Subject: Small collaborative robot, complete on its stand

Hello,

We make light handling equipment and sell it through dealers to workshops and training centres. They keep asking for a six-axis collaborative robot arm that arrives ready to show: arm, electric two-finger gripper and a table stand. We expect to sell 2,500 sets a year.

The arm should carry 5 kg, gripper included, at 850 mm reach, with joints that turn at 180°/s. Base and wrist joints need a full turn each way. It should return to a taught point within 0.1 mm. The gripper will mostly hold round parts of 10 to 16 mm, weighing up to 2 kg, and should press with at least 60 N from each side.

Our control box stays as it is: 48 V DC, limited to 570 W, with a two-wire RS-485 bus. Its stop circuit cuts the 48 V. The arm must then hold itself and its load, and the tool flange may sag no more than 20 mm. The tool face is ISO 9409-1-50-4-M6. The foot must fit our pedestals: four M8 on a 132 mm circle and two 8 mm pins on the same circle.

Dealers carry the set into a customer's room. The arm with its cable may weigh 23 kg and the whole set 45 kg, on a footprint of no more than 1,050 by 950 mm. It should run standing loose on a table for demonstrations, and be ready to bolt down for real work. Workshops are dusty and wet at times, so the arm needs IP54, and no cable may hang along it. Dealers also do the repairs, so a faulty joint must come out with hand tools.

We aim for a works cost under €7,000 a set. We have our own machining, electronics and assembly halls, and regular suppliers for forgings, castings of all kinds, plastics, rubber, sheet metal, extrusions, springs, sintered parts, heat treatment and coating.

Regards,
Product management

---

**What 5 kg at full stretch asks of the joints**

I start with the arm level. Links of 425 and 392.2 mm put the wrist 817 mm from the shoulder axis, and the tool face 99.6 mm further. With the load's centre 75 mm beyond that and the wrist at its worst angle, 5 kg asks 5 × 9.81 × 1.02 = 50 Nm of the shoulder. The arm's own weight roughly doubles it: I estimate 104 Nm in all, to be confirmed by test.

Motors in the base with belts to the joints would lighten the arm. But full turns and a joint that a dealer can swap both speak against belts through two elbows. So each joint gets its own motor and gear.

The 0.1 mm target chooses the gear. One arcminute of play in a planetary reducer moves the flange 917 × 0.00029 = 0.27 mm. I take hollow strain wave gears with the output bearing built in. The fixed flexspline makes the ratio 101.

One joint size throughout would be cheapest to stock. But the large gear and motor weigh 1.34 kg more than the small ones. Three of them in the wrist add at least 3 × 1.34 × 9.81 × 0.82 = 32 Nm at the shoulder, and take it beyond the 108 Nm that the large gear bears on average. Six different sizes would lose the batch prices. So there are two sizes, three of each, which is the main answer to the cost aim.

- Large: size 25 gear and a 1.55 Nm motor. At 70% through the gear, 1.55 × 101 × 0.7 = 110 Nm.
- Small: size 14 gear and a 0.2 Nm motor, which gives 14 Nm. The gear bears 11 Nm on average.

The wrist is tighter than the shoulder. A 5 kg load centred 75 mm from the flange has a lever of up to 201 mm about the first wrist axis. That is 9.9 Nm, about 11 with the wrist's own weight. At the finger pads, 162 mm out, 5 kg would need 13.7 Nm, so the gripper itself is limited to parts of 2.5 kg.

**Housings, tubes and the seams between them**

Each housing is a barrel with a side port at a right angle: 116 mm across in the large size, 76 in the small. Milling these hollows from solid wastes metal and hours. Pressure die casting suits longer runs, and ordinary pressure castings blister in a T6 treatment. At 15,000 housings a year in three shapes, I choose gravity die casting in A356, treated to T6. That asks for drafted cores and 1.1 mm of machining stock. The seats of output seal, gear and rear bearing are turned together, so they share one axis.

The straight links are 6061-T6 tube, 86 × 5 and 75 × 2.5 mm, with turned flanges bonded and cross-pinned into the ends. If the elbow's brake catches, 245 Nm gives about 28 MPa in the forearm tube at its bored end. Even tripled at the pin hole, that is 84 of the 240 at which the alloy yields. The bend at the elbow is a cored casting.

For repair, the large seams have 18 face teeth, held by two half clamps with an M4 screw each. A 245 Nm stop puts 5.4 kN on the teeth at 45.5 mm radius, 300 N a tooth. The same clamp won't do at the wrist: even the forearm's smaller one has a radius of 42.5 mm, and the wrist housing only 38. There, eight M3 hexagon screws pass through notches in a ring. A 14° twist engages them, and an open spanner tightens them from the side.

Every cap sits on a slanted rim. Over its low side a key reaches the set screws of both encoder hubs. The caps are moulded in PC-ABS.

**Holding when the supply drops**

A spring-applied disc brake needs a magnet strong enough to lift its springs all day. I prefer a star wheel on the motor shaft and a sprung pin that a 2 W solenoid holds down. When power goes, the pin rises among eight arms. Once the pin is up, the wheel can turn 45° at most before it is caught, which is 0.45° at the joint.

A rigid catch would overload the gear, so the wheel sits between two bronze washers and slips at 1.7 Nm (large) or 0.28 Nm (small). The large joint then holds about 170 Nm (1.7 × 101). I estimate 245 Nm in a hard stop, gear losses included, where the gear bears 284. With the slip a tenth high it is 270, so each shim must be chosen by the measured slip, and the stop itself is to be tested.

If the supply fails at speed, the turning motors feed the boards. These brake electrically and release the pin only below 30% of full speed. The star's arms should bear a catch at 60%.

**Wires through a turning joint**

Slip rings would allow endless turning, but a full turn each way doesn't need them. A steel tube fixed to each output runs through the hollow motor shaft, and the wires twist inside it over 106 or 83 mm. One thick conductor would be too stiff for that. Each pole of the 48 V is therefore four fine wires (three to the tool), at most 3 A each at the box's 12 A limit. A rubber grommet in the board holds one end and a cable tie on the next board the other; in the base, the supply cable in its gland does that. Each joint's wires plug into its board. Beyond the elbow, fuses protect the thinner wires.

A 1,000-line disc on the motor gives 4,000 × 101 = 404,000 counts a turn, or 0.014 mm at 917 mm. A magnet ring on the cable tube gives the board the output's angle within one turn at switch-on. This pair is cheaper than a fine encoder on each output.

**Tool end and gripper**

A bought force sensor sits between the tool flange and its housing. The gripper is a bought electric unit with 6 mm of travel, 70 N a jaw and a self-locking drive. Its moulded fingers carry rubber pads, which open from 7.6 to 19.6 mm. An adapter stays on the robot, and two cone-point screws draw the gripper onto it. Its cable makes one short loop outside, from an M8 socket in the tool housing.

**A stand that two people can lift**

The mass limit leaves about 23 kg for the stand. A welded steel frame needs jigs and paint. Slotted aluminium profile is sawn and screwed, and its slots take handles and bench bolts. Two 40 × 80 rails and an 80 × 80 beam lie under a 900 × 850 mm laminate plate, and an 80 × 80 column rises from the beam through a slot in it. The column stands 250 mm from the left edge, so most of the plate is free for work. Two 6 mm dowels under it take the base joint's 245 Nm, 2.5 kN each.

**Building it**

Shaft, rear bearing, seal and motor go in first, then gear, front bearing and output flange. The cable tube is bonded in after them, centred by a bush in the shaft. Brake, encoders and board follow on the open side. The joints are then coupled from the base outward, the wires plugged and tied, and the caps fitted. A repair runs the same way back.

**Against the brief**

- 5 kg at 850 mm: to be tested. By estimated weights the shoulder needs about 104 Nm of its 108, but the first wrist joint about all of its 11, with the load's centre 75 mm from the flange. If it needs more, it must get a size 17 gear, which at about 80 mm across also needs a wider housing.
- 180°/s: the motors must run at 3,030 rpm. To be tested. Two large joints at full output want 980 W, so the joint boards must share out the box's 570 W.
- Full turn each way at base and wrist: there are no stops, but the wires' twist has almost no reserve, so each board must end the travel at 360°. To be tested for life. The magnet ring can't tell one turn from the next, so each board writes the joint's angle to a lasting memory (FRAM) at every quarter turn. With the power off the brake holds the joint, so at switch-on it lies within half a turn of that angle, and the ring gives the rest. The elbow has no stop either, and its links meet near 160°, so a setting in its board, which the model doesn't show, ends the travel at 145° to either side. The second wrist joint is then 392.2 × sin 35° = 225 mm from the upper arm's axis. Less 58 mm for the arm and 62 for the wrist housing, 105 mm are left, and a hand needs 100. Deeper in the crook, or under a wrist turned inward, a hand can still be pinched. That stays open: the boards must limit the force there, to values to be worked out by ISO/TS 15066.
- 0.1 mm: to be tested.
- Gripper: met, with 70 N a side and 7.6 to 19.6 mm. For 2.5 kg the pads need a friction of 24.5 / 140 = 0.18, which dry rubber has; wet or oily parts are to be tested.
- Control box: 48 V and RS-485 are met. The 570 W is missed until the boards share it out; how they do so has to be worked out.
- Holding without power, with a sag under 20 mm: missed as yet, since one board fault can undo it. With sound boards it is to be tested. Once caught, the large joints hold 170 Nm against about 104, and the small ones 28 against 11. The joints together give less than 14 mm by geometry, but the pin's rise time comes on top. A catch above 60% speed, after a board fault, can bend a star, which is then replaced. Until then the joint might not hold. A thicker star gains nothing, since its own mass makes the blow. So each board needs a second circuit that brakes the motor and holds the pin down until the speed is under 30%, to be tested with the first one dead. What feeds and triggers it then, and whether the small board has room for it, has to be worked out. The gripper loses its 24 V too, and a part held by current alone would fall. Its unit therefore locks itself, which may cost more; how firmly it keeps its grip is also to be tested. A fingertip caught in it is freed by undoing the gripper finger's two M4 screws.
- Tool face and foot pattern: met for the tool face (four M6 on 50 mm, H7 fits) and the foot's four holes on 132 mm. Its pin holes need a tolerance on their spacing, and I must ask where your pins sit.
- Mass: met, 20.6 kg of 23 for the arm and 40.5 kg of 45 for the set, of which the stand's 19 kg is an estimate.
- Footprint: met, 940 × 850 mm over the handles, within 1,050 × 950.
- Loose on a table: missed as yet, since at most slow work over the plate can be safe and nothing holds the arm to it. I estimate that the stand slews at 50 Nm and tips at 140, less than a hard stop gives. Nothing mechanical prevents this, so reach and speed must be limited in the box. This is the price of a stand that can be carried. A setting can be forgotten, and the box stays as it is, so the joint boards themselves must refuse full reach and speed until the stand is bolted down; the limits, and how the boards learn that it is bolted, have to be worked out, and tested by cutting the 48 V with 5 kg on the arm. The model that follows has neither these limits nor the second brake circuit yet, and both hold up its release.
- Bolting down: missed as yet. M8 nuts fit the rails' lower slots, but the model lacks them, and the stand's hold in a 245 Nm stop has to be worked out.
- IP54: lip seals, rubber rings and foam gaskets are in place. The foot and the cap screws still need seals. To be tested.
- No cable along the arm: met up to the tool. I must ask whether the gripper's loop may stay; if not, its wires must go through the tool face.
- Joint swap with hand tools: met, but at the base and wrist some wires must come out of their plugs to pass the cable tubes, which takes a contact extractor.
- €7,000: not costed, which suppliers' quotes must settle before release. Two joint sizes, cast housings, the simple brake and the sawn stand serve it.

design.py (build123d, millimetres) builds the pieces and their assembly, and ends with product, the parts list, where each made piece names the folder of its shop programs. Its other words: bodies: what moves as one, the first standing still; joins: how the copies of a body hold; joints: a tree, each at 0 in the pose drawn; stops: copies that meet at the end of a range; couples: gears, screws, belts and cables; springs: their two ends; order: each copy with the way it comes from, and how far; show: about six seconds of the product at work; yearly: how many are made in a year; spec: the ratings, loads, sizes and flows of such a product; drives: what moves each axis; tools: tool points with their payload; harnesses: wires and cables with their ends, holds and runs, cut to length; tolerances: datums, sizes and fits that matter, by piece. Part 1 of 3:

FILE: design.py
"""Six-axis collaborative arm, 5 kg at 850 mm, with a two-finger gripper, on a stand of slotted profiles."""

from collections import defaultdict
from functools import cache
from math import atan2, cos, degrees, hypot, radians, sin, tan
from types import SimpleNamespace as Sizes

from build123d import *


# Links
SHOULDER_HEIGHT, UPPER_ARM, FOREARM, TOOL_REACH = 162.5, 425, 392.2, 99.6
RATIO = 101

TURN, LEAN, BEND, WRIST_1, WRIST_2, WRIST_3 = -102.5, 27.5, 101.5, -83, -125.5, -147

# Joint modules: z runs from the output toward the cap, x out of the side port, from where the two axes meet.
LARGE = Sizes(
    r=58, port_r=57, port=67.5, mouth=-63.5, mate=-70.5, rim=40, rim_slope=20, blend=8,
    crown=66, crown_edge=10, post_r=50, post_angles=(45, 135, 225, 315), cap_post=18, rib_angles=(77, 90, 103, 257, 270, 283), reliefs=(),
    seat=-22, gear_r=55, gear_length=34, race_r=46, spline_r=42.5, spline_width=10, cup_r=31,  # size 25 gear
    screw=4, gear_holes=(51, 12), spline_holes=(38.5, 16), gear_screw=30, spline_screw=20,
    rear=(30, 42, 7), front=(25, 37, 7), seal=(30, 40, 4), preload=1.5, lip_seal=(100, 112, 4),
    shaft_bore=20, cam_seat=28, rotor_seat=28, brake_seat=26, hub_seat=25, key_angle=210, axle=(16, 18), bush=22,
    brake_flat=12.2, disc_spring=Sizes(thickness=0.7, free=1.7, fitted=1.3), shim=37, clip=Sizes(thickness=1.2, groove=24.9, width=3.1),
    floor=-18, stator_r=38, rotor_r=22, stack=19, end_turns=4.5, deck=12, window=(18, -8, 30),
    star_r=42.5, washer_r=18.5, pin_r=45, pin_angle=180, bridge_x=45, ear_r=42, ear_angles=(90, 155, 205, 270), web_angles=(172, 175, 185, 188),
    disc_r=25, leg_r=49, head_angle=90, magnet_r=15, board_r=54, board_notch=43, plate_gap=30.5, tie_y=15.5,
    grommet={"J2": (0, -3.4, 3.2), "J8": (-4.4, -1, 2.8), "J4": (0, 3.4, 1.6)},  # x, y and bore of the hole for each socket's wires
    trunk={"J1": (7, -23, 0), "J2": (34, -9, 180)},  # x, y and angle of the Nano-Fit sockets
)
SMALL = Sizes(
    r=38, port_r=37.7, port=41.2, mouth=-53, mate=-58.5, rim=24, rim_slope=23, blend=4,
    crown=52, crown_edge=9, post_r=30, post_angles=(60, 180, 300), cap_post=15, rib_angles=(),
    reliefs=((180, 3, 39), (146, 17, 32)),  # the rib and the panel on the cap's skirt: angle, width, top
    seat=-25, gear_r=35, gear_length=23.5, race_r=28.5, spline_r=25, spline_width=6, cup_r=17.8,  # size 14 gear
    screw=3, gear_holes=(32, 8), spline_holes=(22, 8), gear_screw=22, spline_screw=16,
    rear=(17, 26, 5), front=(15, 24, 5), seal=(17, 25, 3), preload=1.2, lip_seal=(62, 72, 3),
    shaft_bore=11, cam_seat=16.5, rotor_seat=16, brake_seat=15, hub_seat=14, key_angle=185, axle=(8, 10), bush=12,
    brake_flat=6.8, disc_spring=Sizes(thickness=0.4, free=0.9, fitted=0.65), shim=21, clip=Sizes(thickness=1, groove=14.3, width=2.2),
    floor=-21.5, stator_r=22, rotor_r=12.5, stack=10, end_turns=4, deck=-1, window=(15, -7, 20),
    star_r=26, washer_r=11, pin_r=28.5, pin_angle=228, bridge_x=28.5, ear_r=27, ear_angles=(120,), web_angles=(218, 238, 333),
    disc_r=16, leg_r=31, head_angle=120, magnet_r=11, board_r=34, board_notch=26, plate_gap=21.5, tie_y=12.2,
    grommet={"J2": (0, -1.7, 2.2), "J4": (0, 1.7, 1.4)}, trunk={},
)
for s in (LARGE, SMALL):
    s.spline = s.seat - s.gear_length  # the gear's output face
    s.race = s.spline + s.spline_width  # the face that the gear screws bear on
    s.rear_z = s.seat - 2 - s.rear[2]
    s.front_z = s.spline - 0.5 - s.front[2]
    s.seal_z = s.seat - 0.5
    s.stack_z = s.deck - 1 - s.end_turns - s.stack
    s.web = s.mate + (1 if s is LARGE else -1.2)  # the output flange's outer face round the cable axle
    s.lip_z = s.mouth + (1.5 if s is LARGE else 0.3) + s.lip_seal[2]  # the shoulder of the output seal
    s.spline_seat = s.web + s.screw + 0.5
YOKE, BEARING_PLAY, BOND, WAVE_TRAVEL, SEAL_LEAD = 0.88, 0.02, 0.05, 0.5, 15
BUSH, BUSH_SEAT, AXLE_PLAY, STATOR_LEDGE = 5, 5.5, 0.04, 0.8
LONG_PORT = 67.8  # wrist 2 has a longer neck
CROWN_SLOPE, CAP_WALL, GASKET, GASKET_GAP, CAP_SEAM, RELIEF = 4, 2, 3, 2, 0.5, 0.6
DRAFT, STOCK, WALL, WALL_RIB = 1.5, 1.1, 4, 3

# Levels above a module's deck, the same in both sizes
SHIELD, WASHER, STAR_Z, STAR, STAR_FILLET, SHIM = 1, 1.5, 3.5, 1.5, 2, 0.3
DISC_SPRING_Z = STAR_Z + STAR + WASHER
BRACKET_Z, BRACKET_TOP, BRACKET_DRAFT, LEG_SPREAD, HUB_Z, DISC_Z, SHAFT_TOP = 10.5, 13, 3, 26, 12, 14, 18
HEAD_SCREWS, HEAD_HEIGHT, HEAD_THREAD = ((4.5, -7), (4.5, 7)), 4.2, 4
MAGNET_Z, MAGNET, AXLE_TOP, HUB_SCREW, HUB_SCREW_Z = 19.5, 3, 22.7, 3, 16.2
PLATE_Z, PLATE, PAD, BOARD = 22, 2, 0.25, 1.6
BOARD_Z = PLATE_Z + PLATE + PAD
PIN_D, PIN_TAIL, PIN_COLLAR, PIN_STROKE, PIN_SPRING, SPRING_FREE, SPRING_D, SPRING_WIRE = 5, 14, 2.5, 2.5, 6, 11, 4.2, 0.3
PIN_SHANK, PIN_VENT, PIN_VENT_TOP, SPRING_COILS = PIN_D - 0.05, 2.25, -1, 12
PIN_HOLE = PIN_TAIL + PIN_SPRING + 0.3 * SPRING_D
SOLENOID_SCREWS, SOLENOID_FOOT, SOLENOID_TOP = ((1, -9.5), (1, 9.5)), 1.5, 20
BRIDGE_SPAN, BRIDGE_FOOT, BRIDGE_TOP, NOTCH_PLAY, TIE_HOLE, TIE_SPAN = 22, 2, 12, 3, 2.8, 6
PEGS, PEG_HOLE = ((3.67, -3.75), (3.67, 3.75)), 1.7  # Nano-Fit 2 x 4 angled socket

# Toothed couplings under the black rings: z = 0 halfway up the teeth, the piece below it
ARM_CLAMP = Sizes(r=57, lip=48, neck=45, inner=43, bore=41, teeth=18, screw_r=52.8)
FOREARM_CLAMP = Sizes(r=42.5, lip=33, neck=30, inner=28, bore=26, teeth=12, screw_r=37.8)
TOOTH_TOP, TOOTH_ROOT, FLANK, LIP, LIP_ROOT, SHOULDER, COLLAR = 0.7, -0.9, 30, -2.5, -3.3, -5.5, -7
CLAMP_WIDTH, CLAMP_GAP, CLAMP_SEAT, CLAMP_THREAD, RING, RING_STRETCH = 10.4, 0.5, 5, 7.6, 1.2, 0.021

# Screw rings of the wrist
TRACK_R, TRACK_COUNT, TRACK_TURN, TRACK_PLATE, TRACK_RIM, TRACK_NECK, TRACK_THREAD = 32, 8, 14, 2.5, 36.3, 27.8, 5.8
PILOT, PILOT_R, PILOT_BORE, REBATE, REBATE_R = 1.2, 28.8, 1.5, 1.2, 37.2

# Base
BASE_R, BASE_FOOT, BASE_CONE, BASE_BOLTS, BASE_POCKET, BASE_POCKET_R, BASE_FLARE, BASE_SEAT = 74.5, 25, 80, 66, 22, 8, 40, 11
BASE_HEIGHT = SHOULDER_HEIGHT + LARGE.mate
BASE_ROOM, BASE_DOWELS, GLAND_ANGLE, GLAND_Z, GLAND_FACE = 56, (45, 225), 67.5, 12.5, 73
EARTH_R, EARTH_ANGLE, EARTH_Z, EARTH_THREAD, LUG = 50, 170, 62, 8.5, 0.8

# Tubes and elbow
UPPER_D, UPPER_WALL, UPPER_CONE, FORE_D, FORE_WALL, FORE_CONE, SPIGOT = 86, 5, 26, 75, 2.5, 21, 22
TUBE_PIN, TUBE_PIN_Z = (4, 8), 12  # a cross pin clocks and secures each bonded spigot
ELBOW_RISE, ELBOW_REACH, ELBOW_WALL = 60.5, 76, 4
UPPER_LENGTH = UPPER_ARM - 2 * (LARGE.port + UPPER_CONE)
WRIST_GAP = SMALL.mouth - SMALL.mate
WRIST_COLLAR = WRIST_GAP + REBATE
FORE_LENGTH = FOREARM - ELBOW_REACH - FORE_CONE - SMALL.port - WRIST_COLLAR

# Tool flange, ISO 9409-1-50-4-M6: z = 0 on its face, x toward the pin hole and the socket
TOOL_R, FLANGE_R, FLANGE_STEP, FLANGE_BOLTS, RECESS_R, RECESS = 37.5, 31.5, 6.5, 25, 15.75, 6.2
TOOL_BACK = -TOOL_REACH - SMALL.mate
FLANGE, FLANGE_THREAD, FLANGE_HOLE, SENSOR_THREAD = 12.5, 9.5, 11, 8.6
SENSOR_Z, SENSOR_R, SENSOR_HUB, TOOL_FLOOR, TOOL_SEAL = (-19.5, -12), 28, 17.5, -22.3, (61, 1.5)
SENSOR_OUTER, SENSOR_INNER, SENSOR_SEAT, TOOL_SEAL_Z = (23, 4, 22.5), (13, 6), -14.5, -9.5
TOOL_BOARD_Z, TOOL_BOARD_R, TOOL_BOARD_SCREWS, TOOL_LEDGE_R, TOOL_TIE = -24.5, 28, (24.5, 3), 21, 7
TOOL_LEDGE = TOOL_BOARD_Z + PAD
SOCKET_Z, SOCKET_FACE, SOCKET_FLAT, SOCKET_ENDS, SOCKET_NUT, PLUG_MOUTH, PLUG_Z, PLUG_BOOT = -29, 36.5, 16, (-7, 8.5), 3, 3.5, 14, 28

# Gripper: z from the tool face, x along the jaws' travel
HEAD_R, LIGHT_Z, LIGHT, HEAD_TOP, NOSE, COVER_WALL = 45, 27, 4, 48, 125, 2
BODY_ROOT, BODY_TIP, BODY_CORNER, SIDE_PANEL = (74, 48), (66, 40), 9, (23, 38)
BODY_BLEND = COVER_WALL / 2
ADAPTER_R, ADAPTER, ADAPTER_BORE, ADAPTER_SEAT, LOCK_Z, LOCK_DRAW, LOCK_SEAT, LOCK_ANGLES = 34, 11, 25, 4.5, 4.5, 0.3, 4.8, (225, 315)
ADAPTER_PILOT = RECESS_R - 0.02
ADAPTER_RECESS = (30, 6)  # room for the heads of the module screws
CUP_R, CUP, CUP_NECK, CUP_FLAT, UNIT_Z, UNIT, UNIT_SCREWS, COVER_SCREWS = 41, 8, 37.6, 36.2, 16, (40, 26), 9, ((0, 9.5), (0, -9.5))
JAW_STROKE, JAW_TANG, FINGER_SCREW_Z, FINGER_TIP, FINGER_FACE, FINGER_PAD = 6, (14.5, 20, 147), (132, 143), 178, 8.8, 4
FINGER_WALL, LEAD_HOLE, FINGER_SEAT, PAD_Z, LEAD_Z, LEAD_ANGLE, BODY_Z = 2.5, 6.5, 23, 162, 20, 230, 51
WORK_D, OVERTRAVEL, CHEEK_Z, SLEEVE_D, SLEEVE_HEAD = 10, 1, (127.8, 144), 5.5, (8, 1)
FINGER_GAP, SHUT_OFF = 0.6, 3  # the finger's open root leans where the mould's halves shut on each other

# Stand. It lies loose on a table, for slow work over its plate: it slews at 50 Nm, and tips over the handles' edge at 140 Nm.
# The control box's limits of reach and speed must be set to suit, and the joint boards must refuse more until the stand is bolted down, which they can't yet. Work at full speed needs the stand bolted to a bench, by four M8 nuts in the rails' lower slots (slot 8).
TABLE_LEFT, TABLE_RIGHT, TABLE_DEPTH, TABLE, TABLE_SLOT, TABLE_SCREW = -250, 650, 850, 6, 96, 385
MODULE, END_CAP, COLUMN, DISC, HANDLE_Y, HANDLE_SPAN = 40, 4, 268, 10, 160, 96
SLOT, SLOT_LIP, SLOT_WIDTH, SLOT_DEPTH, CORE = 8.2, 4.5, 20, 12.2, 6.8
CORE_THREAD, CHANNEL, KEY_HOLE, FASTENING_PLATE, COLUMN_DOWEL = 21, 5.2, 7, (78, 18, 2.5), (6, 20)
DRIFT_HOLE, BEAM_PIN_HOLE = (6.5, 60), (COLUMN_DOWEL[0] + 0.05, 20)  # diameter and depth: they meet in a side slot
RAIL_LENGTH = TABLE_DEPTH - 2 * END_CAP
BEAM_LENGTH = TABLE_RIGHT - TABLE_LEFT - 2 * MODULE
MOUNT = 2 * MODULE + COLUMN + DISC

PITCH = {2: 0.4, 2.5: 0.45, 3: 0.5, 4: 0.7, 6: 1, 8: 1.25}
CLEARANCE = {2: 2.4, 2.5: 2.9, 3: 3.4, 4: 4.5, 6: 6.6, 8: 9}
COUNTERBORE = {3: 6, 4: 7.5, 6: 11, 8: 14}
UP, DOWN = (Align.CENTER, Align.CENTER, Align.MIN), (Align.CENTER, Align.CENTER, Align.MAX)
CUT = Mode.SUBTRACT
FLIP = Rot(180, 0, 0)


# Features

def polar(r, angle):
    return r * cos(radians(angle)), r * sin(radians(angle))


def circle_of(r, count, start=None):
    """Evenly spaced spots, which straddle the x axis unless the first one's angle is given."""
    return [polar(r, (180 / count if start is None else start) + 360 * k / count) for k in range(count)]


def turned(spots, angle, out=0):
    """Spots moved out along x, then turned about the origin."""
    c, n = polar(1, angle)
    return [((x + out) * c - y * n, (x + out) * n + y * c) for x, y in spots]


def slope(length, angle=DRAFT):
    return length * tan(radians(angle))


def outline(points, plane=Plane.XZ):
    with BuildSketch(plane) as sketch:
        Polygon(*points, align=None)
    return sketch.sketch


def spin(points, mode=Mode.ADD, at=Location()):
    """Revolves a half section (r, z) about the z axis of at."""
    revolve(at * outline(points), at.z_axis, mode=mode)


def band(inner, outer, low, high):
    return [(inner, low), (outer, low), (outer, high), (inner, high)]


def posts(spots, d, start, end, mode=Mode.ADD, at=Location()):
    with Locations(*[at * Pos(x, y, (start + end) / 2) for x, y in spots]):
        Cylinder(d / 2, abs(end - start), mode=mode)


def holes(spots, d, start, end, at=Location()):
    posts(spots, d, start, end, CUT, at)


def tapped(spots, d, start, end, at=Location()):
    """Blind threads, drilled two pitches deeper."""
    holes(spots, d, start, end, at)
    holes(spots, d - PITCH[d], start, end + 2 * PITCH[d] * (1 if end > start else -1), at)


def countersunk(spots, d, at):
    """Countersinks for ISO 10642 heads in the face z = 0 of at."""
    with Locations(*[at * Pos(x, y) for x, y in spots]):
        Cone(d / 2, 1.12 * d, 0.62 * d, align=DOWN, mode=CUT)


def block(x, y, z, mode=Mode.ADD, at=Location()):
    with Locations(at * Pos(sum(x) / 2, sum(y) / 2, sum(z) / 2)):
        Box(x[1] - x[0], y[1] - y[0], z[1] - z[0], mode=mode)


def rounded(width, height, radius, at):
    with BuildSketch(Plane(at)) as sketch:
        RectangleRounded(width, height, radius)
    return sketch.sketch


def hexagon(across, z):
    with BuildSketch(Plane.XY.offset(z)) as sketch:
        RegularPolygon(across / 2, 6, major_radius=False)
    return sketch.sketch


def rib(start, end, width, depth, draft=DRAFT):
    """A round-ended rib along x, with its top at z = 0 and draft toward its root."""
    top, root = width / 2, width / 2 + slope(depth, draft)
    with BuildPart() as part:
        extrude(outline([(-top, 0), (-root, -depth), (root, -depth), (top, 0)], Plane.YZ.offset(start)), end - start, dir=(1, 0, 0))
        with Locations(Pos(end, 0) * Rot(0, 0, -90), Pos(start, 0) * Rot(0, 0, 90)):
            add(revolve(outline([(0, 0), (0, -depth), (root, -depth), (top, 0)]), Axis.Z, 180, mode=Mode.PRIVATE))
    return part.part


def ring(points):
    with BuildPart() as part:
        spin(points)
    return part.part


def slanted(z, angle):
    """A plane through the axis at z that rises toward the side port."""
    return Plane(Pos(0, 0, z) * Rot(0, -angle, 0))


def oval(r, z, angle):
    """The section of a cylinder on a slanted plane."""
    with BuildSketch(slanted(z, angle)) as sketch:
        Ellipse(r / cos(radians(angle)), r)
    return sketch.sketch


def side(x):
    """The frame of a coupling that looks along +x."""
    return Pos(x, 0, 0) * Rot(0, 90, 0)


def output(s):
    return Pos(0, 0, s.mate) * FLIP


# Couplings

def lip_section(c):
    """Tooth ring and tapered lip, from the bore's side round to the neck."""
    return [(c.inner, -1), (c.inner, TOOTH_TOP), (c.lip, TOOTH_TOP), (c.lip, LIP), (c.neck, LIP_ROOT)]


def gap_angles(c):
    return [(k + 0.25) * 360 / c.teeth for k in range(c.teeth)]


def gap_outline(c, z):
    """A tooth gap at height z: its flanks pass through the axis at z = 0."""
    half, wider = 90 / c.teeth, slope(z, FLANK)
    return turned([(c.inner - 0.5, -wider), (c.lip + 0.5, -wider)], -half) + turned([(c.lip + 0.5, wider), (c.inner - 0.5, wider)], half)


def teeth(c, at=Location()):
    with BuildPart() as gap:
        loft([outline(gap_outline(c, z), Plane.XY.offset(z)) for z in (TOOTH_ROOT, TOOTH_TOP + 0.5)], ruled=True)
    with Locations(*[at * Rot(0, 0, a) for a in gap_angles(c)]):
        add(gap.part, mode=CUT)


def track_section():
    """Pilot and slotted plate of a screw ring, from the pilot's end round to the neck."""
    pilot = PILOT_R - 0.03
    return [(pilot - 0.3, PILOT), (pilot, PILOT - 0.3), (pilot, 0), (TRACK_RIM, 0), (TRACK_RIM, -TRACK_PLATE), (TRACK_NECK, -TRACK_PLATE), (TRACK_NECK, -WRIST_GAP)]


def tracks(at=Location()):
    """Each head passes its notch, and a twist brings its shank to the end of the track."""
    with BuildSketch(Plane(at).offset(PILOT)) as sketch:
        for k in range(TRACK_COUNT):
            angle = (k + 0.5) * 360 / TRACK_COUNT
            with BuildLine(mode=Mode.PRIVATE):
                way = CenterArc((0, 0), TRACK_R, angle, TRACK_TURN)
            SlotArc(way, CLEARANCE[3])
            with Locations(Rot(0, 0, angle + TRACK_TURN) * Pos(TRACK_R + 2.5, 0)):
                SlotCenterToCenter(5, 7.6)
    extrude(sketch.sketch, PILOT + TRACK_PLATE, dir=-at.z_axis.direction, mode=CUT)


def clamp_section(c):
    half = CLAMP_WIDTH / 2
    lower = [(c.neck + 0.5, -half), (c.r - 0.6, -half), (c.r - 0.1, 0.5 - half)]
    return lower + [(r, -z) for r, z in reversed(lower)]


def clamp_groove_section(c):
    """Its flanks wedge the two lips together."""
    taper = 0.5 * (LIP - LIP_ROOT) / (c.lip - c.neck)
    lower = [(c.neck, LIP_ROOT), (c.lip + 0.5, LIP + taper)]
    return lower + [(r, -z) for r, z in reversed(lower)]


ACROSS = Rot(-90, 0, 0)  # z along +y


def clamp_casting(c):
    with BuildPart() as part:
        spin(clamp_section(c))
        split(bisect_by=Plane(ACROSS).offset(CLAMP_GAP))
    return part.part


def half_clamp(c):
    with BuildPart() as part:
        add(clamp_casting(c))
        spin(clamp_groove_section(c), CUT)
        holes([(c.screw_r, 0)], CLEARANCE[4], 0, c.r, ACROSS)
        with BuildSketch(Plane(ACROSS).offset(CLAMP_SEAT)):
            SlotCenterPoint((c.r, 0), (c.screw_r + 0.3, 0), 8)
        extrude(amount=c.r, mode=CUT)
        tapped([(-c.screw_r, 0)], 4, CLAMP_GAP, CLAMP_GAP + CLAMP_THREAD, ACROSS)
    return part.part


def make_arm_clamp():
    return half_clamp(ARM_CLAMP)


def make_forearm_clamp():
    return half_clamp(FOREARM_CLAMP)


def flat_ring(seat, low, high):
    """Laps a seat on each side of the seam; drawn with its free bore, which is stretched onto them."""
    inner, outer = round((1 - RING_STRETCH) * seat, 1), seat + RING
    return ring([(inner, low), (outer - 0.3, low), (outer, low + 0.5), (outer, high - 0.5), (outer - 0.3, high), (inner, high)])


def make_arm_flat_ring():
    return flat_ring(ARM_CLAMP.r, COLLAR + 0.2, -COLLAR - 0.2)


def make_forearm_flat_ring():
    return flat_ring(FOREARM_CLAMP.r, COLLAR + 0.2, -COLLAR - 0.2)


def make_wrist_flat_ring():
    return flat_ring(REBATE_R, 0.15 - REBATE, WRIST_GAP + REBATE - 0.15)


def slide_ring_section():
    s = LARGE
    seat, face = s.lip_seal[1] / 2 + 0.045, ARM_CLAMP.r - 0.05
    return [(seat - 1.5, -1.5), (face, -1.5), (face, 0), (seat, 0), (seat, 1.2), (seat - 0.3, 1.5), (seat - 1.5, 1.5)]


def make_slide_ring():  # the clamp keeps it in its seat
    return ring(slide_ring_section())


def cover_ring_section():
    return band(TRACK_RIM, REBATE_R, 0, WRIST_GAP - 0.2)


def make_cover_ring():  # slit, to open over the screw ring
    with BuildPart() as part:
        spin(cover_ring_section())
        block((0, 2 * REBATE_R), (-0.5, 0.5), (0, WRIST_GAP), CUT)
    return part.part


# Housings

def post_spots(s):
    return [polar(s.post_r, a) for a in s.post_angles]


def leg_angles(s):
    return [s.head_angle + a + b for a in (0, 180) for b in (-LEG_SPREAD, LEG_SPREAD)]


def leg_spots(s):
    return [polar(s.leg_r, a) for a in leg_angles(s)]


def ear_spots(s):
    return [polar(s.ear_r, a) for a in s.ear_angles]


def bridge_spots(s):
    return [(s.bridge_x, y * BRIDGE_SPAN / 2) for y in (-1, 1)]


def solenoid_spots(s):
    return turned(SOLENOID_SCREWS, s.pin_angle, s.pin_r)


def head_spots(s):
    return turned(HEAD_SCREWS, s.head_angle, s.disc_r)


def cast_rim(s):
    return slanted(s.rim, s.rim_slope).offset(STOCK)


@cache
def skin(size, port):
    """Barrel and side port, blended, and cut off at the mouth, the slanted rim and the port's shoulder."""
    s = MODULES[size]
    with BuildPart() as part:
        Cylinder(s.r, 4 * s.r, rotation=(0, 0, 180))
        Cylinder(s.port_r, 2.5 * s.r, rotation=(0, 90, 0), align=UP)
        fillet([e for e in part.edges() if e.geom_type == GeomType.BSPLINE], s.blend)
        split(bisect_by=Plane.XY.offset(s.mouth - STOCK))
        split(bisect_by=cast_rim(s), keep=Keep.BOTTOM)
        split(bisect_by=Plane.YZ.offset(port + STOCK + (SHOULDER if s is LARGE else 0)), keep=Keep.BOTTOM)
        if s is LARGE:
            seat, lip = ARM_CLAMP.r + STOCK, ARM_CLAMP.lip + STOCK
            spin([(0, COLLAR), (seat, COLLAR), (seat, SHOULDER + STOCK), (lip, SHOULDER + STOCK), (lip, TOOTH_TOP + STOCK), (0, TOOTH_TOP + STOCK)], at=side(port))
    return part.part


def pad(s, spot, width):
    """A boss under a spot of the deck, run into each wall that is near."""
    r, top = hypot(*spot), s.deck + STOCK
    inner = s.stator_r + 1 if r - width / 2 < s.stator_r + 7 else r
    outer = s.r if r + width / 2 > s.r - 11 else r
    return Plane((0, 0, top), x_dir=(*spot, 0), z_dir=(0, 0, 1)) * rib(inner, outer, width, top + 1 - s.floor)


@cache
def motor_room(size):
    """The hollow under the cap: stator seat, and the ring of ribs and bosses round it."""
    s = MODULES[size]
    top, ledge, barrel, wall = s.deck + STOCK, s.seat + 2.5 * s.screw + 2.5, s.stator_r + 2.7, s.r - WALL
    trough = [(barrel + slope(top - ledge), ledge + 1), (barrel + slope(top - ledge) + 1, ledge)]
    if s is LARGE:
        foot = barrel + slope(top - s.floor)
        trough = [(foot, s.floor + 1), (foot + 1, s.floor), (s.race_r - 0.5, s.floor), (s.race_r + 0.5, s.floor + 1), (s.race_r + 1, ledge)]
    bore, lip, seal = s.stator_r - STOCK, s.rear[1] / 2 - 1.5 - STOCK, s.seal[1] / 2 - STOCK
    with BuildPart() as room:
        spin([(0, top), (barrel, top), *trough, (wall - 1, ledge), (wall, ledge + 1), (wall + slope(s.r + 10 - ledge, 0.8), s.r + 10), (0, s.r + 10)])
        bosses = ((post_spots(s), 6.5), (leg_spots(s), 6), (ear_spots(s) + bridge_spots(s) + solenoid_spots(s), 4.6), ([polar(s.pin_r, s.pin_angle)], 7),
                  ([polar(s.pin_r, a) for a in s.web_angles], 5))
        add([pad(s, spot, width) for spots, width in bosses for spot in spots], mode=CUT)
        for angle in s.rib_angles:
            add(Rot(0, 0, angle) * Pos(0, 0, s.deck - 2) * rib(wall - WALL_RIB, s.r, WALL_RIB, s.deck - ledge), mode=CUT)
        spin([(0, s.seat - 1.2), (lip - 0.1, s.seat - 1.2), (lip, s.seal_z + STOCK), (seal - 0.2, s.seal_z + STOCK), (seal, s.floor), (bore - 1.7, s.floor), (bore - 0.7, s.floor + 1), (bore, top), (0, top)])
        add(Pos(0, 0, s.stack_z + s.stack) * FLIP * rib(s.stator_r - 2, s.stator_r + 4, 8, s.end_turns + 3, 2 * DRAFT))
    return room.part


@cache
def gear_room(size):
    s = MODULES[size]
    bore, seat, hub = s.gear_r - STOCK, s.rear[1] / 2 - STOCK, s.rear[1] / 2 + 2.6
    return ring([(0, s.mouth - STOCK), (bore, s.mouth - STOCK), (bore - slope(s.seat - s.mouth, 1), s.seat - STOCK), (s.race_r - 0.3, s.seat - STOCK), (s.race_r - 1.4, s.seat + 0.5),
                 (hub + 1, s.seat + 0.5), (hub + 0.3, s.seat - 0.2), (hub, s.rear_z), (seat, s.rear_z), (seat - 0.2, s.seat - 2 - STOCK), (seat - 1.5, s.seat - 2 - STOCK), (seat - 1.6, s.seat - 1.2), (0, s.seat - 1.2)])


@cache
def port_room(size, port):
    """The hollow of the side port, down to the barrel, and the wires' window."""
    s = MODULES[size]
    width, low, high = s.window
    with BuildPart() as room:
        if s is LARGE:
            spin(band(0, s.port_r - WALL - 1, 0, port + SHOULDER - WALL), at=side(0))
            block((0, port), (-22, 22), (-s.r, s.r), CUT)
            spin(band(0, ARM_CLAMP.bore, 0, port + TOOTH_TOP + STOCK), at=side(0))
        else:
            end, wall = port + STOCK, s.port_r - 3
            spin([(0, 0), (wall - slope(end), 0), (wall, end), (0, end)], at=side(0))
            with Locations(side(end)), PolarLocations(0, TRACK_COUNT, 180 / TRACK_COUNT):
                add(rib(TRACK_R - 0.3, s.r, 7.2, end, 1), mode=CUT)
        Cylinder(s.r, 4 * s.r, rotation=(0, 0, 180), mode=CUT)
        add(side(s.r - 7) * FLIP * rib(width / 2 - high, -width / 2 - low, width - 1, 8, 2 * DRAFT))
    return room.part


def cores(size, port):
    return [motor_room(size), gear_room(size), port_room(size, port)]


def gear_seat_section(s):
    """Seats of the output seal, the gear and the rear bearing: one turning."""
    seat, seal = (s.rear[1] + BEARING_PLAY) / 2, s.lip_seal[1] / 2
    return [[(0, s.mouth - 2), (s.r + 5, s.mouth - 2), (s.r + 5, s.mouth), (seal + 0.3, s.mouth), (seal, s.mouth + 0.8), (seal, s.lip_z), (s.gear_r + 0.3, s.lip_z), (s.gear_r, s.lip_z + 0.6),
             (s.gear_r, s.seat), (s.race_r - 2, s.seat), (s.race_r - 2, s.mouth), (0, s.mouth)],
            [(0, s.rear_z), (seat + 0.4, s.rear_z), (seat, s.rear_z + 0.4), (seat, s.seat - 2), (seat - 1.5, s.seat - 2), (seat - 1.5, s.floor), (0, s.floor)]]


def port_groove_section(c):
    """What is turned off a cast port."""
    return [(c.bore - 3, -1), *lip_section(c), (c.neck, SHOULDER), (c.r, SHOULDER), (c.r, COLLAR), (c.r + 6, COLLAR), (c.r + 6, 4), (c.bore - 3, 4)]


def housing(size, port):
    s = MODULES[size]
    pocket = s.stator_r - STATOR_LEDGE  # milled with the stator's seat, so that the lower end turns clear it by 1 at least
    with BuildPart() as part:
        Box(4 * s.r, 4 * s.r, 4 * s.r)
        split(bisect_by=slanted(s.rim, s.rim_slope), keep=Keep.BOTTOM)
        add(cores(size, port), mode=CUT)
        for section in gear_seat_section(s):
            spin(section, CUT)
        tapped(circle_of(*s.gear_holes), s.screw, s.seat, s.seat + 1.8 * s.screw)
        spin([(0, s.seal_z), (s.seal[1] / 2, s.seal_z), (s.seal[1] / 2, s.floor), (pocket, s.floor), (pocket, s.stack_z), (s.stator_r, s.stack_z), (s.stator_r, s.deck - 0.4),
              (s.stator_r + 0.4, s.deck), (s.r - WALL + 0.1, s.deck), (s.r - WALL + 0.1, s.deck + 2), (0, s.deck + 2)], CUT)
        tapped(post_spots(s), 3, s.deck, s.deck - 7)
        tapped(leg_spots(s), 2.5, s.deck, s.deck - 8)
        tapped(ear_spots(s) + bridge_spots(s) + solenoid_spots(s), 2, s.deck, s.deck - 6)
        spin([(0, 0), (PIN_D / 2, 0), (PIN_D / 2, 0.3 * PIN_D - PIN_HOLE), (0, -PIN_HOLE)], CUT, Pos(*polar(s.pin_r, s.pin_angle), s.deck))
        if s is LARGE:
            spin(port_groove_section(ARM_CLAMP), CUT, side(port))
            teeth(ARM_CLAMP, side(port))
        else:
            spin(band(REBATE_R, s.r + 3, s.mouth, s.mouth + REBATE), CUT)
            spin([(0, -PILOT_BORE), (PILOT_R, -PILOT_BORE), (PILOT_R, 0), (REBATE_R, 0), (REBATE_R, -REBATE), (s.r + 3, -REBATE), (s.r + 3, 2), (0, 2)], CUT, side(port))
            tapped(circle_of(TRACK_R, TRACK_COUNT), 3, 0, -TRACK_THREAD, side(port))
        add(skin(size, port), mode=Mode.INTERSECT)
    return part.part


MODULES = {"large": LARGE, "small": SMALL}


def make_large_housing():
    return housing("large", LARGE.port)


def make_small_housing():
    return housing("small", SMALL.port)


def make_long_neck_housing():
    return housing("small", LONG_PORT)


# Caps

def cap_rim(s):
    return s.rim + GASKET_GAP / cos(radians(s.rim_slope))


def cap_seat(s):
    """The level at which the cap's bosses stand on the upper standoffs."""
    return s.deck + BOARD_Z + BOARD + s.cap_post


@cache
def dome(size, wall):
    """The cap's wedge, from the slanted rim over a round edge to the crown; with a wall, the room in it."""
    s = MODULES[size]
    foot, shoulder = s.r + 0.2 - 1.2 * wall, s.r - 1.2 - wall
    edge = []
    for angle in (0, 15, 30, 45, 60, 75, 88):
        out, up = polar(1, angle)
        edge.append(oval(shoulder - (s.crown_edge - wall) * (1 - out) - 0.4 * up, s.crown - wall - (0.85 * s.crown_edge - wall) * (1 - up), CROWN_SLOPE + 3.5 * (1 - up)))
    with BuildPart() as part:
        loft([oval(foot, cap_rim(s), s.rim_slope), edge[0]], ruled=True)
        loft(edge)
    return part.part


def cap_lip(s):
    """The bead round the cap's edge, whose skirt locates and hides the gasket."""
    return [oval(s.r + out, z, s.rim_slope) for out, z in ((1.4, s.rim + CAP_SEAM), (1.2, cap_rim(s) + 1.3), (-1, cap_rim(s) + 2.9))]


def cap_relief(size, angle, width, top):
    """A raised strip of the skirt, from the bead upward."""
    half, foot = width / 2, width / 2 + slope(top)
    with BuildPart() as part:
        extrude(Rot(0, 0, angle) * outline([(-foot, 0), (foot, 0), (half, top), (-half, top)], Plane.YZ), 2 * MODULES[size].r)
        add(dome(size, -RELIEF), mode=Mode.INTERSECT)
    return part.part


@cache
def cap_room(size):
    s = MODULES[size]
    with BuildPart() as room:
        add(dome(size, CAP_WALL))
        with Locations(*[Pos(0, 0, cap_seat(s)) * Rot(0, 0, a) * FLIP for a in s.post_angles]):
            add(rib(s.post_r, s.r, 9.6, 20), mode=CUT)
        loft([oval(s.r + 0.2, s.rim + CAP_SEAM, s.rim_slope), oval(s.r + 0.1, cap_rim(s), s.rim_slope)], ruled=True)
    return room.part


def cap(size):
    s, seat = MODULES[size], cap_seat(MODULES[size])
    with BuildPart() as part:
        add(dome(size, 0))
        for relief in s.reliefs:
            add(cap_relief(size, *relief))
        loft(cap_lip(s), ruled=True)
        add(cap_room(size), mode=CUT)
        with Locations(*[(x, y, seat + CAP_WALL) for x, y in post_spots(s)]):
            Cone(3.1, 3.1 + slope(20), 20, align=UP, mode=CUT)
        holes(post_spots(s), CLEARANCE[3], seat, seat + CAP_WALL)
    return part.part


def make_large_cap():
    return cap("large")


def make_small_cap():
    return cap("small")


def gasket(s):
    """Self-adhesive closed-cell foam, drawn at its free thickness: the cap squeezes it by a third."""
    with BuildPart() as part:
        skew = slope(GASKET_GAP / 2, s.rim_slope)
        with BuildSketch(), Locations((skew, 0)):
            Ellipse(s.r / cos(radians(s.rim_slope)) - skew, s.r)
            Ellipse((s.r - 3) / cos(radians(s.rim_slope)), s.r - 3, mode=CUT)
        extrude(amount=GASKET)
    return part.part


def make_large_gasket():
    return gasket(LARGE)


def make_small_gasket():
    return gasket(SMALL)


# Drive train

def flange_section(s):
    """Output flange: cable axle's bore, bearing pocket, pilot on the circular spline, the seal's track with its lead-in, coupling."""
    axle, pocket, rim = s.axle[1] / 2, (s.front[1] + BEARING_PLAY) / 2, s.lip_seal[0] / 2
    floor, top, back = s.front_z - s.preload, s.spline + 2, s.mouth + (1.8 if s is LARGE else 0)
    coupling = [*lip_section(ARM_CLAMP), (ARM_CLAMP.neck, s.mate - back)] if s is LARGE else track_section()
    return [(axle + 0.4, s.web), (axle, s.web + 0.4), (axle, floor), (pocket, floor), (pocket, s.spline - 0.9), (pocket + 0.4, s.spline - 0.5), (s.cup_r + 0.5, s.spline - 0.5), (s.cup_r + 0.5, s.spline),
            (s.spline_r + 0.02, s.spline), (s.spline_r + 0.02, top - 0.4), (s.spline_r + 0.4, top), (rim - slope(2.2, SEAL_LEAD), top), (rim, top - 2.2),
            (rim, back), *[(r, s.mate - z) for r, z in reversed(coupling)]]


def output_flange(s):
    with BuildPart() as part:
        spin(flange_section(s))
        holes(circle_of(*s.spline_holes), CLEARANCE[s.screw], s.web, s.spline)
        holes(circle_of(*s.spline_holes), COUNTERBORE[s.screw], s.web, s.spline_seat)
        teeth(ARM_CLAMP, output(s)) if s is LARGE else tracks(output(s))
    return part.part


def make_large_output_flange():
    return output_flange(LARGE)


def make_small_output_flange():
    return output_flange(SMALL)


def clip_z(s):
    return DISC_SPRING_Z + s.disc_spring.fitted + SHIM


def journals(s):
    """The ground seats: front bearing, wave generator, rear bearing, and the seal's track, which that bearing clears. Diameter, start, end."""
    track, land = s.seal[0] - 0.08, s.rear_z + s.rear[2] + 0.5
    cone = (track - s.rotor_seat) / 2 / tan(radians(SEAL_LEAD))
    return [(s.front[0] + 0.01, s.front_z, s.spline - 0.5), (s.cam_seat + 0.02, s.spline - 0.5, s.race + 3), (s.rear[0] + 0.01, s.rear_z, land), (track, land, round(s.stack_z + 0.3 - cone, 1))]


def shaft_section(s, stock=0):
    """Seats from the gear's end: front bearing, wave generator, collar, rear bearing, seal with its lead-in cone (DIN 3760), rotor, brake, encoder; inside, the axle's bush."""
    bore, collar, top, clip = s.shaft_bore / 2, s.rear[0] / 2 + 1.3, s.deck + SHAFT_TOP, s.deck + clip_z(s)
    (front, cam, rear, track), rotor, brake, hub = ((d / 2 + stock, end) for d, _, end in journals(s)), s.rotor_seat / 2 - 0.02, s.brake_seat / 2 - 0.05, s.hub_seat / 2 - 0.01
    seats = [(rear[0], track[1] - slope(stock, 90 - SEAL_LEAD))] if stock else [rear, track]  # the step between them is ground
    steps = [front, cam, (collar, s.rear_z), *seats, (rotor, s.deck + STAR_Z - WASHER), (brake, clip - 0.1),
             (s.clip.groove / 2, clip + s.clip.thickness), (brake, s.deck + HUB_Z), (hub, top - 0.4)]  # groove to DIN 471
    points = [(bore, s.front_z), (front[0] - stock - 0.4, s.front_z), (front[0], s.front_z + 0.6 + 1.5 * stock)]
    for (r, z), (after, _) in zip(steps, steps[1:]):
        points += [(r, z), (after, s.stack_z + 0.3 if after == rotor else z)]
    return points + [steps[-1], (hub - 0.3, top), (s.bush / 2 + 0.2, top), (s.bush / 2, top - 0.5), (s.bush / 2, top - BUSH_SEAT), (bore, top - BUSH_SEAT)]


def shaft_flat(s):
    return s.front[0] / 2 + (0.7 if s is LARGE else 0.3)


def motor_shaft(s):
    with BuildPart() as part:
        spin(shaft_section(s))
        block((shaft_flat(s), s.r), (-s.r, s.r), (s.front_z, s.race + 3), CUT)
        block((s.brake_flat, s.r), (-s.r, s.r), (s.deck + STAR_Z - WASHER, s.deck + SHAFT_TOP), CUT)
    return part.part


def make_large_motor_shaft():
    return motor_shaft(LARGE)


def make_small_motor_shaft():
    return motor_shaft(SMALL)


def magnet_seat(s):
    return s.axle[1] / 2 - 0.26


def make_axle_bush(s):
    """Pressed into the motor shaft on a sizing mandrel, which leaves its bore at H7, it centres the cable axle under the magnet ring. It bears no load, at 2.9 m/s at most."""
    bore, r = s.axle[1] / 2, s.bush / 2 + 0.02
    return ring([(bore, 0.3), (bore + 0.3, 0), (r - 0.2, 0), (r, 0.3), (r, BUSH - 0.3), (r - 0.2, BUSH), (bore + 0.3, BUSH), (bore, BUSH - 0.3)])


def axle_section(s, stock=0):
    """Head, a ground shank that is bonded into the flange and runs in the bush, and the seat of the magnet ring; both mouths are eased for the wires."""
    bore, r, head, top = s.axle[0] / 2, s.axle[1] / 2, s.web - 1.2, s.deck + AXLE_TOP
    shank = r - AXLE_PLAY / 2 + stock
    return [(bore, head + 0.8), (bore + 0.8, head), (r + 1.5, head), (r + 1.5, s.web), (shank, s.web), (shank, s.deck + MAGNET_Z),
            (magnet_seat(s), s.deck + MAGNET_Z), (magnet_seat(s), top), (bore + 0.3, top), (bore, top - 0.8)]


def make_large_cable_axle():
    return ring(axle_section(LARGE))


def make_small_cable_axle():
    return ring(axle_section(SMALL))


def raceway(s, play):
    middle = (s.race + s.seat - 3) / 2
    return [(s.race_r - play, middle - 1.4), (s.race_r + 1.4 - play, middle), (s.race_r - play, middle + 1.4)]


def make_flexspline(s):
    """The hat-shaped flexspline with the output bearing's outer race."""
    with BuildPart() as part:
        spin([(s.gear_r - 0.02, s.seat - 0.6), (s.gear_r - 0.02, s.race), (s.race_r, s.race), *raceway(s, 0), (s.race_r, s.seat - 1), (s.cup_r, s.seat - 1), (s.cup_r, s.spline + 0.5),
              (s.cup_r - 0.6, s.spline + 0.5), (s.cup_r - 0.6, s.seat - 0.4), (s.race_r, s.seat - 0.4), (s.race_r, s.seat), (s.gear_r - 0.6, s.seat)])
        holes(circle_of(*s.gear_holes), s.screw + 0.5, s.race, s.seat)
    return part.part


def make_circular_spline(s):
    """The toothed ring with the output bearing's inner race."""
    with BuildPart() as part:
        spin([(s.cup_r + 0.1, s.spline), (s.spline_r - 0.5, s.spline), (s.spline_r, s.spline + 0.5), (s.spline_r, s.race), (s.race_r - 0.05, s.race), *raceway(s, 0.05), (s.race_r - 0.05, s.seat - 3),
              (s.cup_r + 1.2, s.seat - 3), (s.cup_r + 1.2, s.race), (s.cup_r + 0.1, s.race)])
        holes(circle_of(*s.spline_holes), s.screw, s.spline, s.spline + 3.5 * s.screw)
    return part.part


def make_wave_generator(s):
    r, low, hub = s.cup_r - 0.7, s.spline + 0.8, s.cam_seat / 2 + 3
    with BuildPart() as part:
        spin([(0, low), (0.8 * r, low), (0.8 * r, low + 1), (0.94 * r, low + 1), (0.94 * r, low), (r, low), (r, s.race), (hub, s.race), (hub, s.race + 3), (s.cam_seat / 2 + 0.5, s.race + 3), (s.cam_seat / 2 + 0.5, s.race + 2.5), (0, s.race + 2.5)])
        with BuildSketch(Plane.XY.offset(low)):
            Circle(s.cam_seat / 2)
            split(bisect_by=Plane.YZ.offset(shaft_flat(s) + 0.05), keep=Keep.BOTTOM)
        extrude(amount=s.gear_length, mode=CUT)
    return part.part


def make_stator(s):
    """Laminated ring with twelve wound teeth."""
    yoke = YOKE * s.stator_r
    with BuildPart() as part:
        spin(band(yoke, s.stator_r - 0.02, s.stack_z, s.stack_z + s.stack))
        coil = rounded(s.stack + 2 * s.end_turns, 0.5 * s.rotor_r, 0.22 * s.rotor_r, Pos(0, 0, s.stack_z + s.stack / 2) * side(s.rotor_r + 0.5))
        with PolarLocations(0, 12):
            add(extrude(coil, yoke - s.rotor_r, mode=Mode.PRIVATE))
    return part.part


def make_rotor(s):
    """Steel ring with ten magnets; it stops on the shaft's cone."""
    r = s.rotor_seat / 2
    with BuildPart() as part:
        spin([(r + 0.25, s.stack_z), *band(r, s.rotor_r, s.stack_z, s.stack_z + s.stack + 1)[1:], (r, s.stack_z + 0.25)])
        with PolarLocations(s.rotor_r, 10):
            Box(4, 1, 2 * s.r, mode=CUT)
    return part.part


def ball_track(land, width):
    return [(land, width / 2 - 1), (land - 0.7, width / 2 - 0.5), (land - 0.7, width / 2 + 0.5), (land, width / 2 + 1)]


def make_inner_ring(bore, outside, width):
    r, land = bore / 2, bore / 2 + 0.16 * (outside - bore)
    return ring([(r, 0.3), (r + 0.3, 0), (land, 0), *ball_track(land, width), (land, width), (r + 0.3, width), (r, width - 0.3)])


def make_outer_ring(bore, outside, width):
    r, land = outside / 2, bore / 2 + 0.16 * (outside - bore) + 0.04
    return ring([(land, 0), (r - 0.3, 0), (r, 0.3), (r, width - 0.3), (r - 0.3, width), (land, width), *ball_track(land, width)[::-1]])


def make_shaft_seal(bore, outside, width):
    r, rim = bore / 2, outside / 2
    return ring([(r, 0), (r + 0.8, 0), (r + 1.5, width - 1), (rim - 1.2, width - 1), (rim - 1.2, 0), (rim, 0), (rim, width), (r + 0.8, width), (r, 0.6)])


def make_o_ring(bore, cord):
    with BuildPart() as part:
        Torus((bore + cord) / 2, cord / 2)
    return part.part


def make_wave_spring(inner, outer, height):
    """Drawn at its free height, into the faces that it presses on."""
    low, high = -WAVE_TRAVEL / 2, height + WAVE_TRAVEL / 2 - 0.4
    with BuildPart() as part:
        crests = [(outer * x, z) for x, z in ((-1.1, low), (-0.75, low), (-0.2, high), (0.2, high), (0.75, low), (1.1, low))]
        extrude(outline(crests + [(x, z + 0.4) for x, z in reversed(crests)]), 1.1 * outer, both=True)
        spin(band(inner, outer, -1, height + 1), Mode.INTERSECT)
    return part.part


# End shield and brake

def shield(s):
    with BuildPart() as part:
        with BuildSketch():
            Circle(s.stator_r + 1)
            for x, y in ear_spots(s) + bridge_spots(s):
                SlotCenterPoint((x / 2, y / 2), (x, y), 5.6)
            with Locations((s.stator_r + 2, 0)):
                RectangleRounded(12, 8, 1, mode=CUT)
            Circle(s.rotor_seat / 2 + 1.5, mode=CUT)
            with Locations(ear_spots(s) + bridge_spots(s)):
                Circle(CLEARANCE[2] / 2, mode=CUT)
        extrude(amount=SHIELD)
    return part.part


def make_large_end_shield():
    return shield(LARGE)


def make_small_end_shield():
    return shield(SMALL)


def make_lead_bridge():
    """Holds the motor's leads down, and fences all wires off the star wheel."""
    eyes = [(0, y * BRIDGE_SPAN / 2) for y in (-1, 1)]
    with BuildPart() as part:
        loft([rounded(1.6 - slim, BRIDGE_SPAN - 4.4 - slim, 0.4, Pos(-0.9, 0, z)) for z, slim in ((0, 0), (BRIDGE_TOP - SHIELD, 0.4))])
        with Locations((0, 0, BRIDGE_FOOT)), PolarLocations(0, 2, 90):
            add(rib(BRIDGE_SPAN / 2 - 2, BRIDGE_SPAN / 2, 4.6, BRIDGE_FOOT))
        holes(eyes, CLEARANCE[2], 0, BRIDGE_FOOT)
    return part.part


def star_wheel(s):
    """Its hardened arms are the springs that take the blow: they bear a catch at 60% of full speed, and the pin is let go at 30%."""
    hub, root, tip = s.washer_r, 0.18 * s.washer_r, s.star_r
    arm = [(hub - 2, root), (tip - 3, 1), (tip - 3, 1.8), (tip - 2.3, 1.8), (tip, 0.4)]
    with BuildPart() as part:
        with BuildSketch() as sketch:
            Circle(hub)
            with PolarLocations(0, 8):
                Polygon(*[(x, -y) for x, y in arm], *reversed(arm), align=None)
            fillet([v for v in sketch.vertices() if hypot(v.X, v.Y) < hub + 1], STAR_FILLET)
            Circle(s.brake_seat / 2 + 0.1, mode=CUT)
        extrude(amount=STAR)
    return part.part


def make_large_star_wheel():
    return star_wheel(LARGE)


def make_small_star_wheel():
    return star_wheel(SMALL)


def friction_washer(s):
    """Oil-filled sintered bronze (friction 0.11 to 0.17). Its flat turns it with the shaft, so that only the star wheel slips."""
    with BuildPart() as part:
        Cylinder(s.washer_r, WASHER, align=UP)
        with BuildSketch():
            Circle(s.brake_seat / 2 + 0.05)
            split(bisect_by=Plane.YZ.offset(s.brake_flat + 0.1), keep=Keep.BOTTOM)
        extrude(amount=WASHER, mode=CUT)
    return part.part


def make_large_friction_washer():
    return friction_washer(LARGE)


def make_small_friction_washer():
    return friction_washer(SMALL)


def make_disc_spring(s):
    """Drawn at its free height, into the faces that it presses on."""
    inner, outer, spring = s.brake_seat / 2 + 0.1, s.washer_r - 0.5, s.disc_spring
    low, high = (spring.fitted - spring.free) / 2, (spring.fitted + spring.free) / 2
    return ring([(inner, high - spring.thickness), (outer, low), (outer, low + spring.thickness), (inner, high)])


def make_shim(s):  # DIN 988
    """Chosen from 0.15 to 0.5 thick, so that the star wheel slips at 1.7 Nm (large) or 0.28 Nm (small) within a tenth.
    The joint then holds 170 or 28 Nm, and stops with 245 or 40 Nm, the gear's losses included."""
    return ring(band(s.brake_seat / 2, s.shim / 2, 0, SHIM))


def make_circlip(s):  # DIN 471
    with BuildPart() as part:
        spin(band(s.clip.groove / 2, s.clip.groove / 2 + s.clip.width, 0, s.clip.thickness))
        block((0, s.r), (-1.5, 1.5), (0, s.clip.thickness), CUT)
    return part.part

def pin_section(stock=0):
    r = PIN_SHANK / 2
    return [(0, -PIN_TAIL), (r - 0.2, -PIN_TAIL), (r + stock, 0.4 + 2 * stock - PIN_TAIL), (r + stock, 0), (5, 0), (5, PIN_COLLAR - 0.3), (4.7, PIN_COLLAR), (1, PIN_COLLAR), (1, 0.5), (0, 0.5)]


def make_brake_pin():
    """Raised, it keeps 11.5 of its shank in the housing. The flat lets the air past."""
    with BuildPart() as part:
        spin(pin_section())
        block((PIN_VENT, PIN_D), (-PIN_D, PIN_D), (-PIN_TAIL, PIN_VENT_TOP), CUT)
    return part.part


def make_brake_spring():
    """0.28 N with the pin up and 0.56 N with it down; pin and plunger weigh 0.05 N."""
    return ring(band(SPRING_D / 2 - SPRING_WIRE, SPRING_D / 2, 0, PIN_SPRING))


def make_solenoid():
    """Push solenoid on two feet, whose bridge stops the brake pin; z = 0 on the deck.
    It starts its stroke with 1.5 N on a pulse of four times its voltage, and holds with 1 N on the rated one."""
    low, body = PIN_COLLAR + PIN_STROKE, STAR_Z + STAR + 1
    with BuildPart() as part:
        block((-4, 4.5), (-6.5, 6.5), (body, SOLENOID_TOP))
        block((-1.5, 3.3), (-6.5, 6.5), (0, body))
        block((-1.5, 3.3), (-11.8, 11.8), (0, SOLENOID_FOOT))
        block((-5, 5), (-5.5, 5.5), (0, low), CUT)
        holes(SOLENOID_SCREWS, CLEARANCE[2], 0, SOLENOID_FOOT)
        holes([(0, 0)], 2.56, low, SOLENOID_TOP)
        holes([(0, 0)], 5.06, 8.5, 15.5 + PIN_STROKE)
    return part.part


def make_plunger():
    return ring([(0, 0.8), (0.8, 0.8), (1 - BOND / 2, 1), (1 - BOND / 2, PIN_COLLAR), (1.25, PIN_COLLAR), (1.25, 9), (2.5, 9), (2.5, 15), (1.25, 15), (1.25, PLATE_Z + 2), (0, PLATE_Z + 2)])


# Encoders, cooling plate and board

def bracket_casting(s):
    """A ring under the disc, on four legs, with a table for the read head; z = 0 on the deck."""
    with BuildPart() as part:
        with BuildSketch(Plane.XY.offset(BRACKET_Z)):
            Circle(s.disc_r + 2)
            for x, y in leg_spots(s):
                SlotCenterPoint((x / 2, y / 2), (x, y), 6.4)
            with Locations(Rot(0, 0, s.head_angle) * Pos(s.disc_r + 3, 0)):
                RectangleRounded(10, s.disc_r + 7, 2)
            Circle(s.disc_r - 3, mode=CUT)
        extrude(amount=BRACKET_TOP - BRACKET_Z)
        draft(part.faces().filter_by(Plane.XY, reverse=True), Plane.XY.offset(BRACKET_TOP), -BRACKET_DRAFT)
        with Locations(leg_spots(s)):
            Cone(2.7, 3, BRACKET_Z, align=UP)
        with Locations(*[(x, y, BRACKET_TOP) for x, y in head_spots(s)]):
            Cone(2.1, 2.4, HEAD_THREAD, align=DOWN)
    return part.part


def encoder_bracket(s):
    with BuildPart() as part:
        add(bracket_casting(s))
        holes(leg_spots(s), CLEARANCE[2.5], 0, BRACKET_TOP)
        holes(head_spots(s), 2, BRACKET_TOP - HEAD_THREAD, BRACKET_TOP)
    return part.part


def make_large_encoder_bracket():
    return encoder_bracket(LARGE)


def make_small_encoder_bracket():
    return encoder_bracket(SMALL)


def disc_screw(s):
    """The tip of the hub's set screw, on the shaft's flat."""
    return Pos(0, 0, HUB_SCREW_Z) * side(s.brake_flat)


def magnet_screw(s):
    return Pos(0, 0, MAGNET_Z + MAGNET / 2) * side(magnet_seat(s))


def make_encoder_disc(s):
    r = s.hub_seat / 2
    with BuildPart() as part:
        spin([(r, HUB_Z + 0.25), (r + 0.25, HUB_Z), (r + 2.5, HUB_Z), (r + 2.5, DISC_Z), (s.disc_r, DISC_Z), (s.disc_r, DISC_Z + 0.6), (r + 2.5, DISC_Z + 0.6), (r + 2.5, SHAFT_TOP), (r, SHAFT_TOP)])
        with Locations((0, 0, SHAFT_TOP)), PolarLocations(r + 1, 6, 30):
            Box(5, r / 2, 4, mode=CUT)
        holes([(0, 0)], 2, 0, HUB_SCREW, disc_screw(s))
    return part.part


def make_read_head():
    """x = 0 at the disc's edge, z = 0 on the bracket."""
    with BuildPart() as part:
        block((1, 8), (-11, 11), (0, HEAD_HEIGHT))
        block((-4, 8), (-11, 11), (HEAD_HEIGHT - BOARD, HEAD_HEIGHT))
        holes(HEAD_SCREWS, CLEARANCE[2], 0, HEAD_HEIGHT)
    return part.part


def make_magnet_ring(s):
    with BuildPart() as part:
        spin(band(magnet_seat(s) + 0.01, s.magnet_r, MAGNET_Z, MAGNET_Z + MAGNET))
        holes([(0, 0)], 2, -1, s.magnet_r, magnet_screw(s))
    return part.part


def notched_disc(s, inner, gap=0):
    """The outline that board, pad and plate share: notches for the harness, the flat lead and the solenoid."""
    with BuildSketch() as sketch:
        Circle(s.board_r)
        for angle, start, width in ((0, s.board_notch, s.window[0] + NOTCH_PLAY), (s.head_angle, s.board_notch, 10), (s.pin_angle, s.pin_r - 3, 11)):
            with Locations(Rot(0, 0, angle) * Pos(start + 10, 0)):
                RectangleRounded(20, width, 2, mode=CUT)
        Circle(inner, mode=CUT)
        if gap:
            with Locations((s.r - 4, 0)):
                RectangleRounded(2 * s.r, 2 * gap, 3, mode=CUT)
        with Locations(post_spots(s)):
            Circle(1.6, mode=CUT)
    return sketch.sketch


def flat(sketch, thickness):
    with BuildPart() as part:
        extrude(sketch, thickness)
    return part.part


def plate_outline(s):
    return notched_disc(s, s.magnet_r + 4, s.plate_gap)


def make_large_cooling_plate():
    return flat(plate_outline(LARGE), PLATE)


def make_small_cooling_plate():
    return flat(plate_outline(SMALL), PLATE)


def make_large_thermal_pad():
    return flat(plate_outline(LARGE), PAD)


def make_small_thermal_pad():
    return flat(plate_outline(SMALL), PAD)


def board_hole(s):
    """Radius of the board's middle hole, and the distance of the flat that keys the grommet."""
    return s.axle[1] / 2 + 0.5, s.axle[1] / 2 - 0.3


def tie_x(s):
    return (s.board_r ** 2 - s.tie_y ** 2) ** 0.5 - TIE_SPAN / 2


def tie_spots(s):
    """At each side of the notch, a hole and a bite in the rim leave a bar for a cable tie."""
    return [(tie_x(s) + out * TIE_SPAN / 2, hand * s.tie_y) for hand in (-1, 1) for out in (-1, 1)]


def joint_board(s):
    r, key = board_hole(s)
    with BuildPart() as part:
        extrude(notched_disc(s, r), BOARD)
        block((-r - 1, -key), (-r, r), (0, BOARD))
        holes(tie_spots(s), TIE_HOLE, 0, BOARD)
        for x, y, angle in s.trunk.values():
            holes(PEGS, PEG_HOLE, 0, BOARD, Pos(x, y) * Rot(0, 0, angle))
    return part.part


def make_large_joint_board():
    return joint_board(LARGE)


def make_small_joint_board():
    return joint_board(SMALL)


def wire_grommet(s):  # slit from each hole to the rim after moulding
    """Grips both pairs over the middle of the cable axle: they clear its turning mouth, and their twist ends here."""
    r, key = board_hole(s)
    with BuildPart() as part:
        spin([(0, -0.9), (r - 0.2, -0.9), (r + 0.3, -0.3), (r + 0.3, 0), (r, 0), (r, BOARD), (r + 1, BOARD), (r + 1, BOARD + 1.5), (0, BOARD + 1.5)])
        block((-r - 1, -key), (-r, r), (-1, BOARD), CUT)
        for x, y, bore in s.grommet.values():
            holes([(x, y)], bore, -1, 2 * BOARD)
    return part.part


def make_large_wire_grommet():
    return wire_grommet(LARGE)


def make_small_wire_grommet():
    return wire_grommet(SMALL)


def make_standoff(length, stud):
    with BuildPart() as part:
        extrude(hexagon(5, 0), length)
        posts([(0, 0)], 3, -stud, 0)
        holes([(0, 0)], 3, length - 8, length)
    return part.part


# Base, tubes and elbow

def base_section():
    c, h = ARM_CLAMP, BASE_HEIGHT
    return [(BASE_ROOM, 0), (BASE_ROOM, BASE_FOOT), (c.bore, BASE_CONE - 8), (c.bore, h - 1), *[(r, h + z) for r, z in lip_section(c)], (c.neck, h + SHOULDER),
            (c.r, h + SHOULDER), (c.r, h + COLLAR), (c.r + 0.5, h + COLLAR), (c.r + 0.5, BASE_CONE), (BASE_R, BASE_FOOT), (BASE_R, 0.5), (BASE_R - 0.5, 0)]


GLAND_AT = Rot(0, 0, GLAND_ANGLE) * Pos(0, 0, GLAND_Z) * side(GLAND_FACE)
EARTH_AT = Rot(0, 0, EARTH_ANGLE) * Pos(EARTH_R, 0, EARTH_Z) * FLIP
BASE_SCREWS, BASE_PINS = circle_of(BASE_BOLTS, 4, 0), [polar(BASE_BOLTS, a) for a in BASE_DOWELS]
POCKET_PATH = [(BASE_BOLTS + 0.5 + x, y) for x, y in (polar(18, BASE_FLARE), (0, 0), polar(18, -BASE_FLARE))]
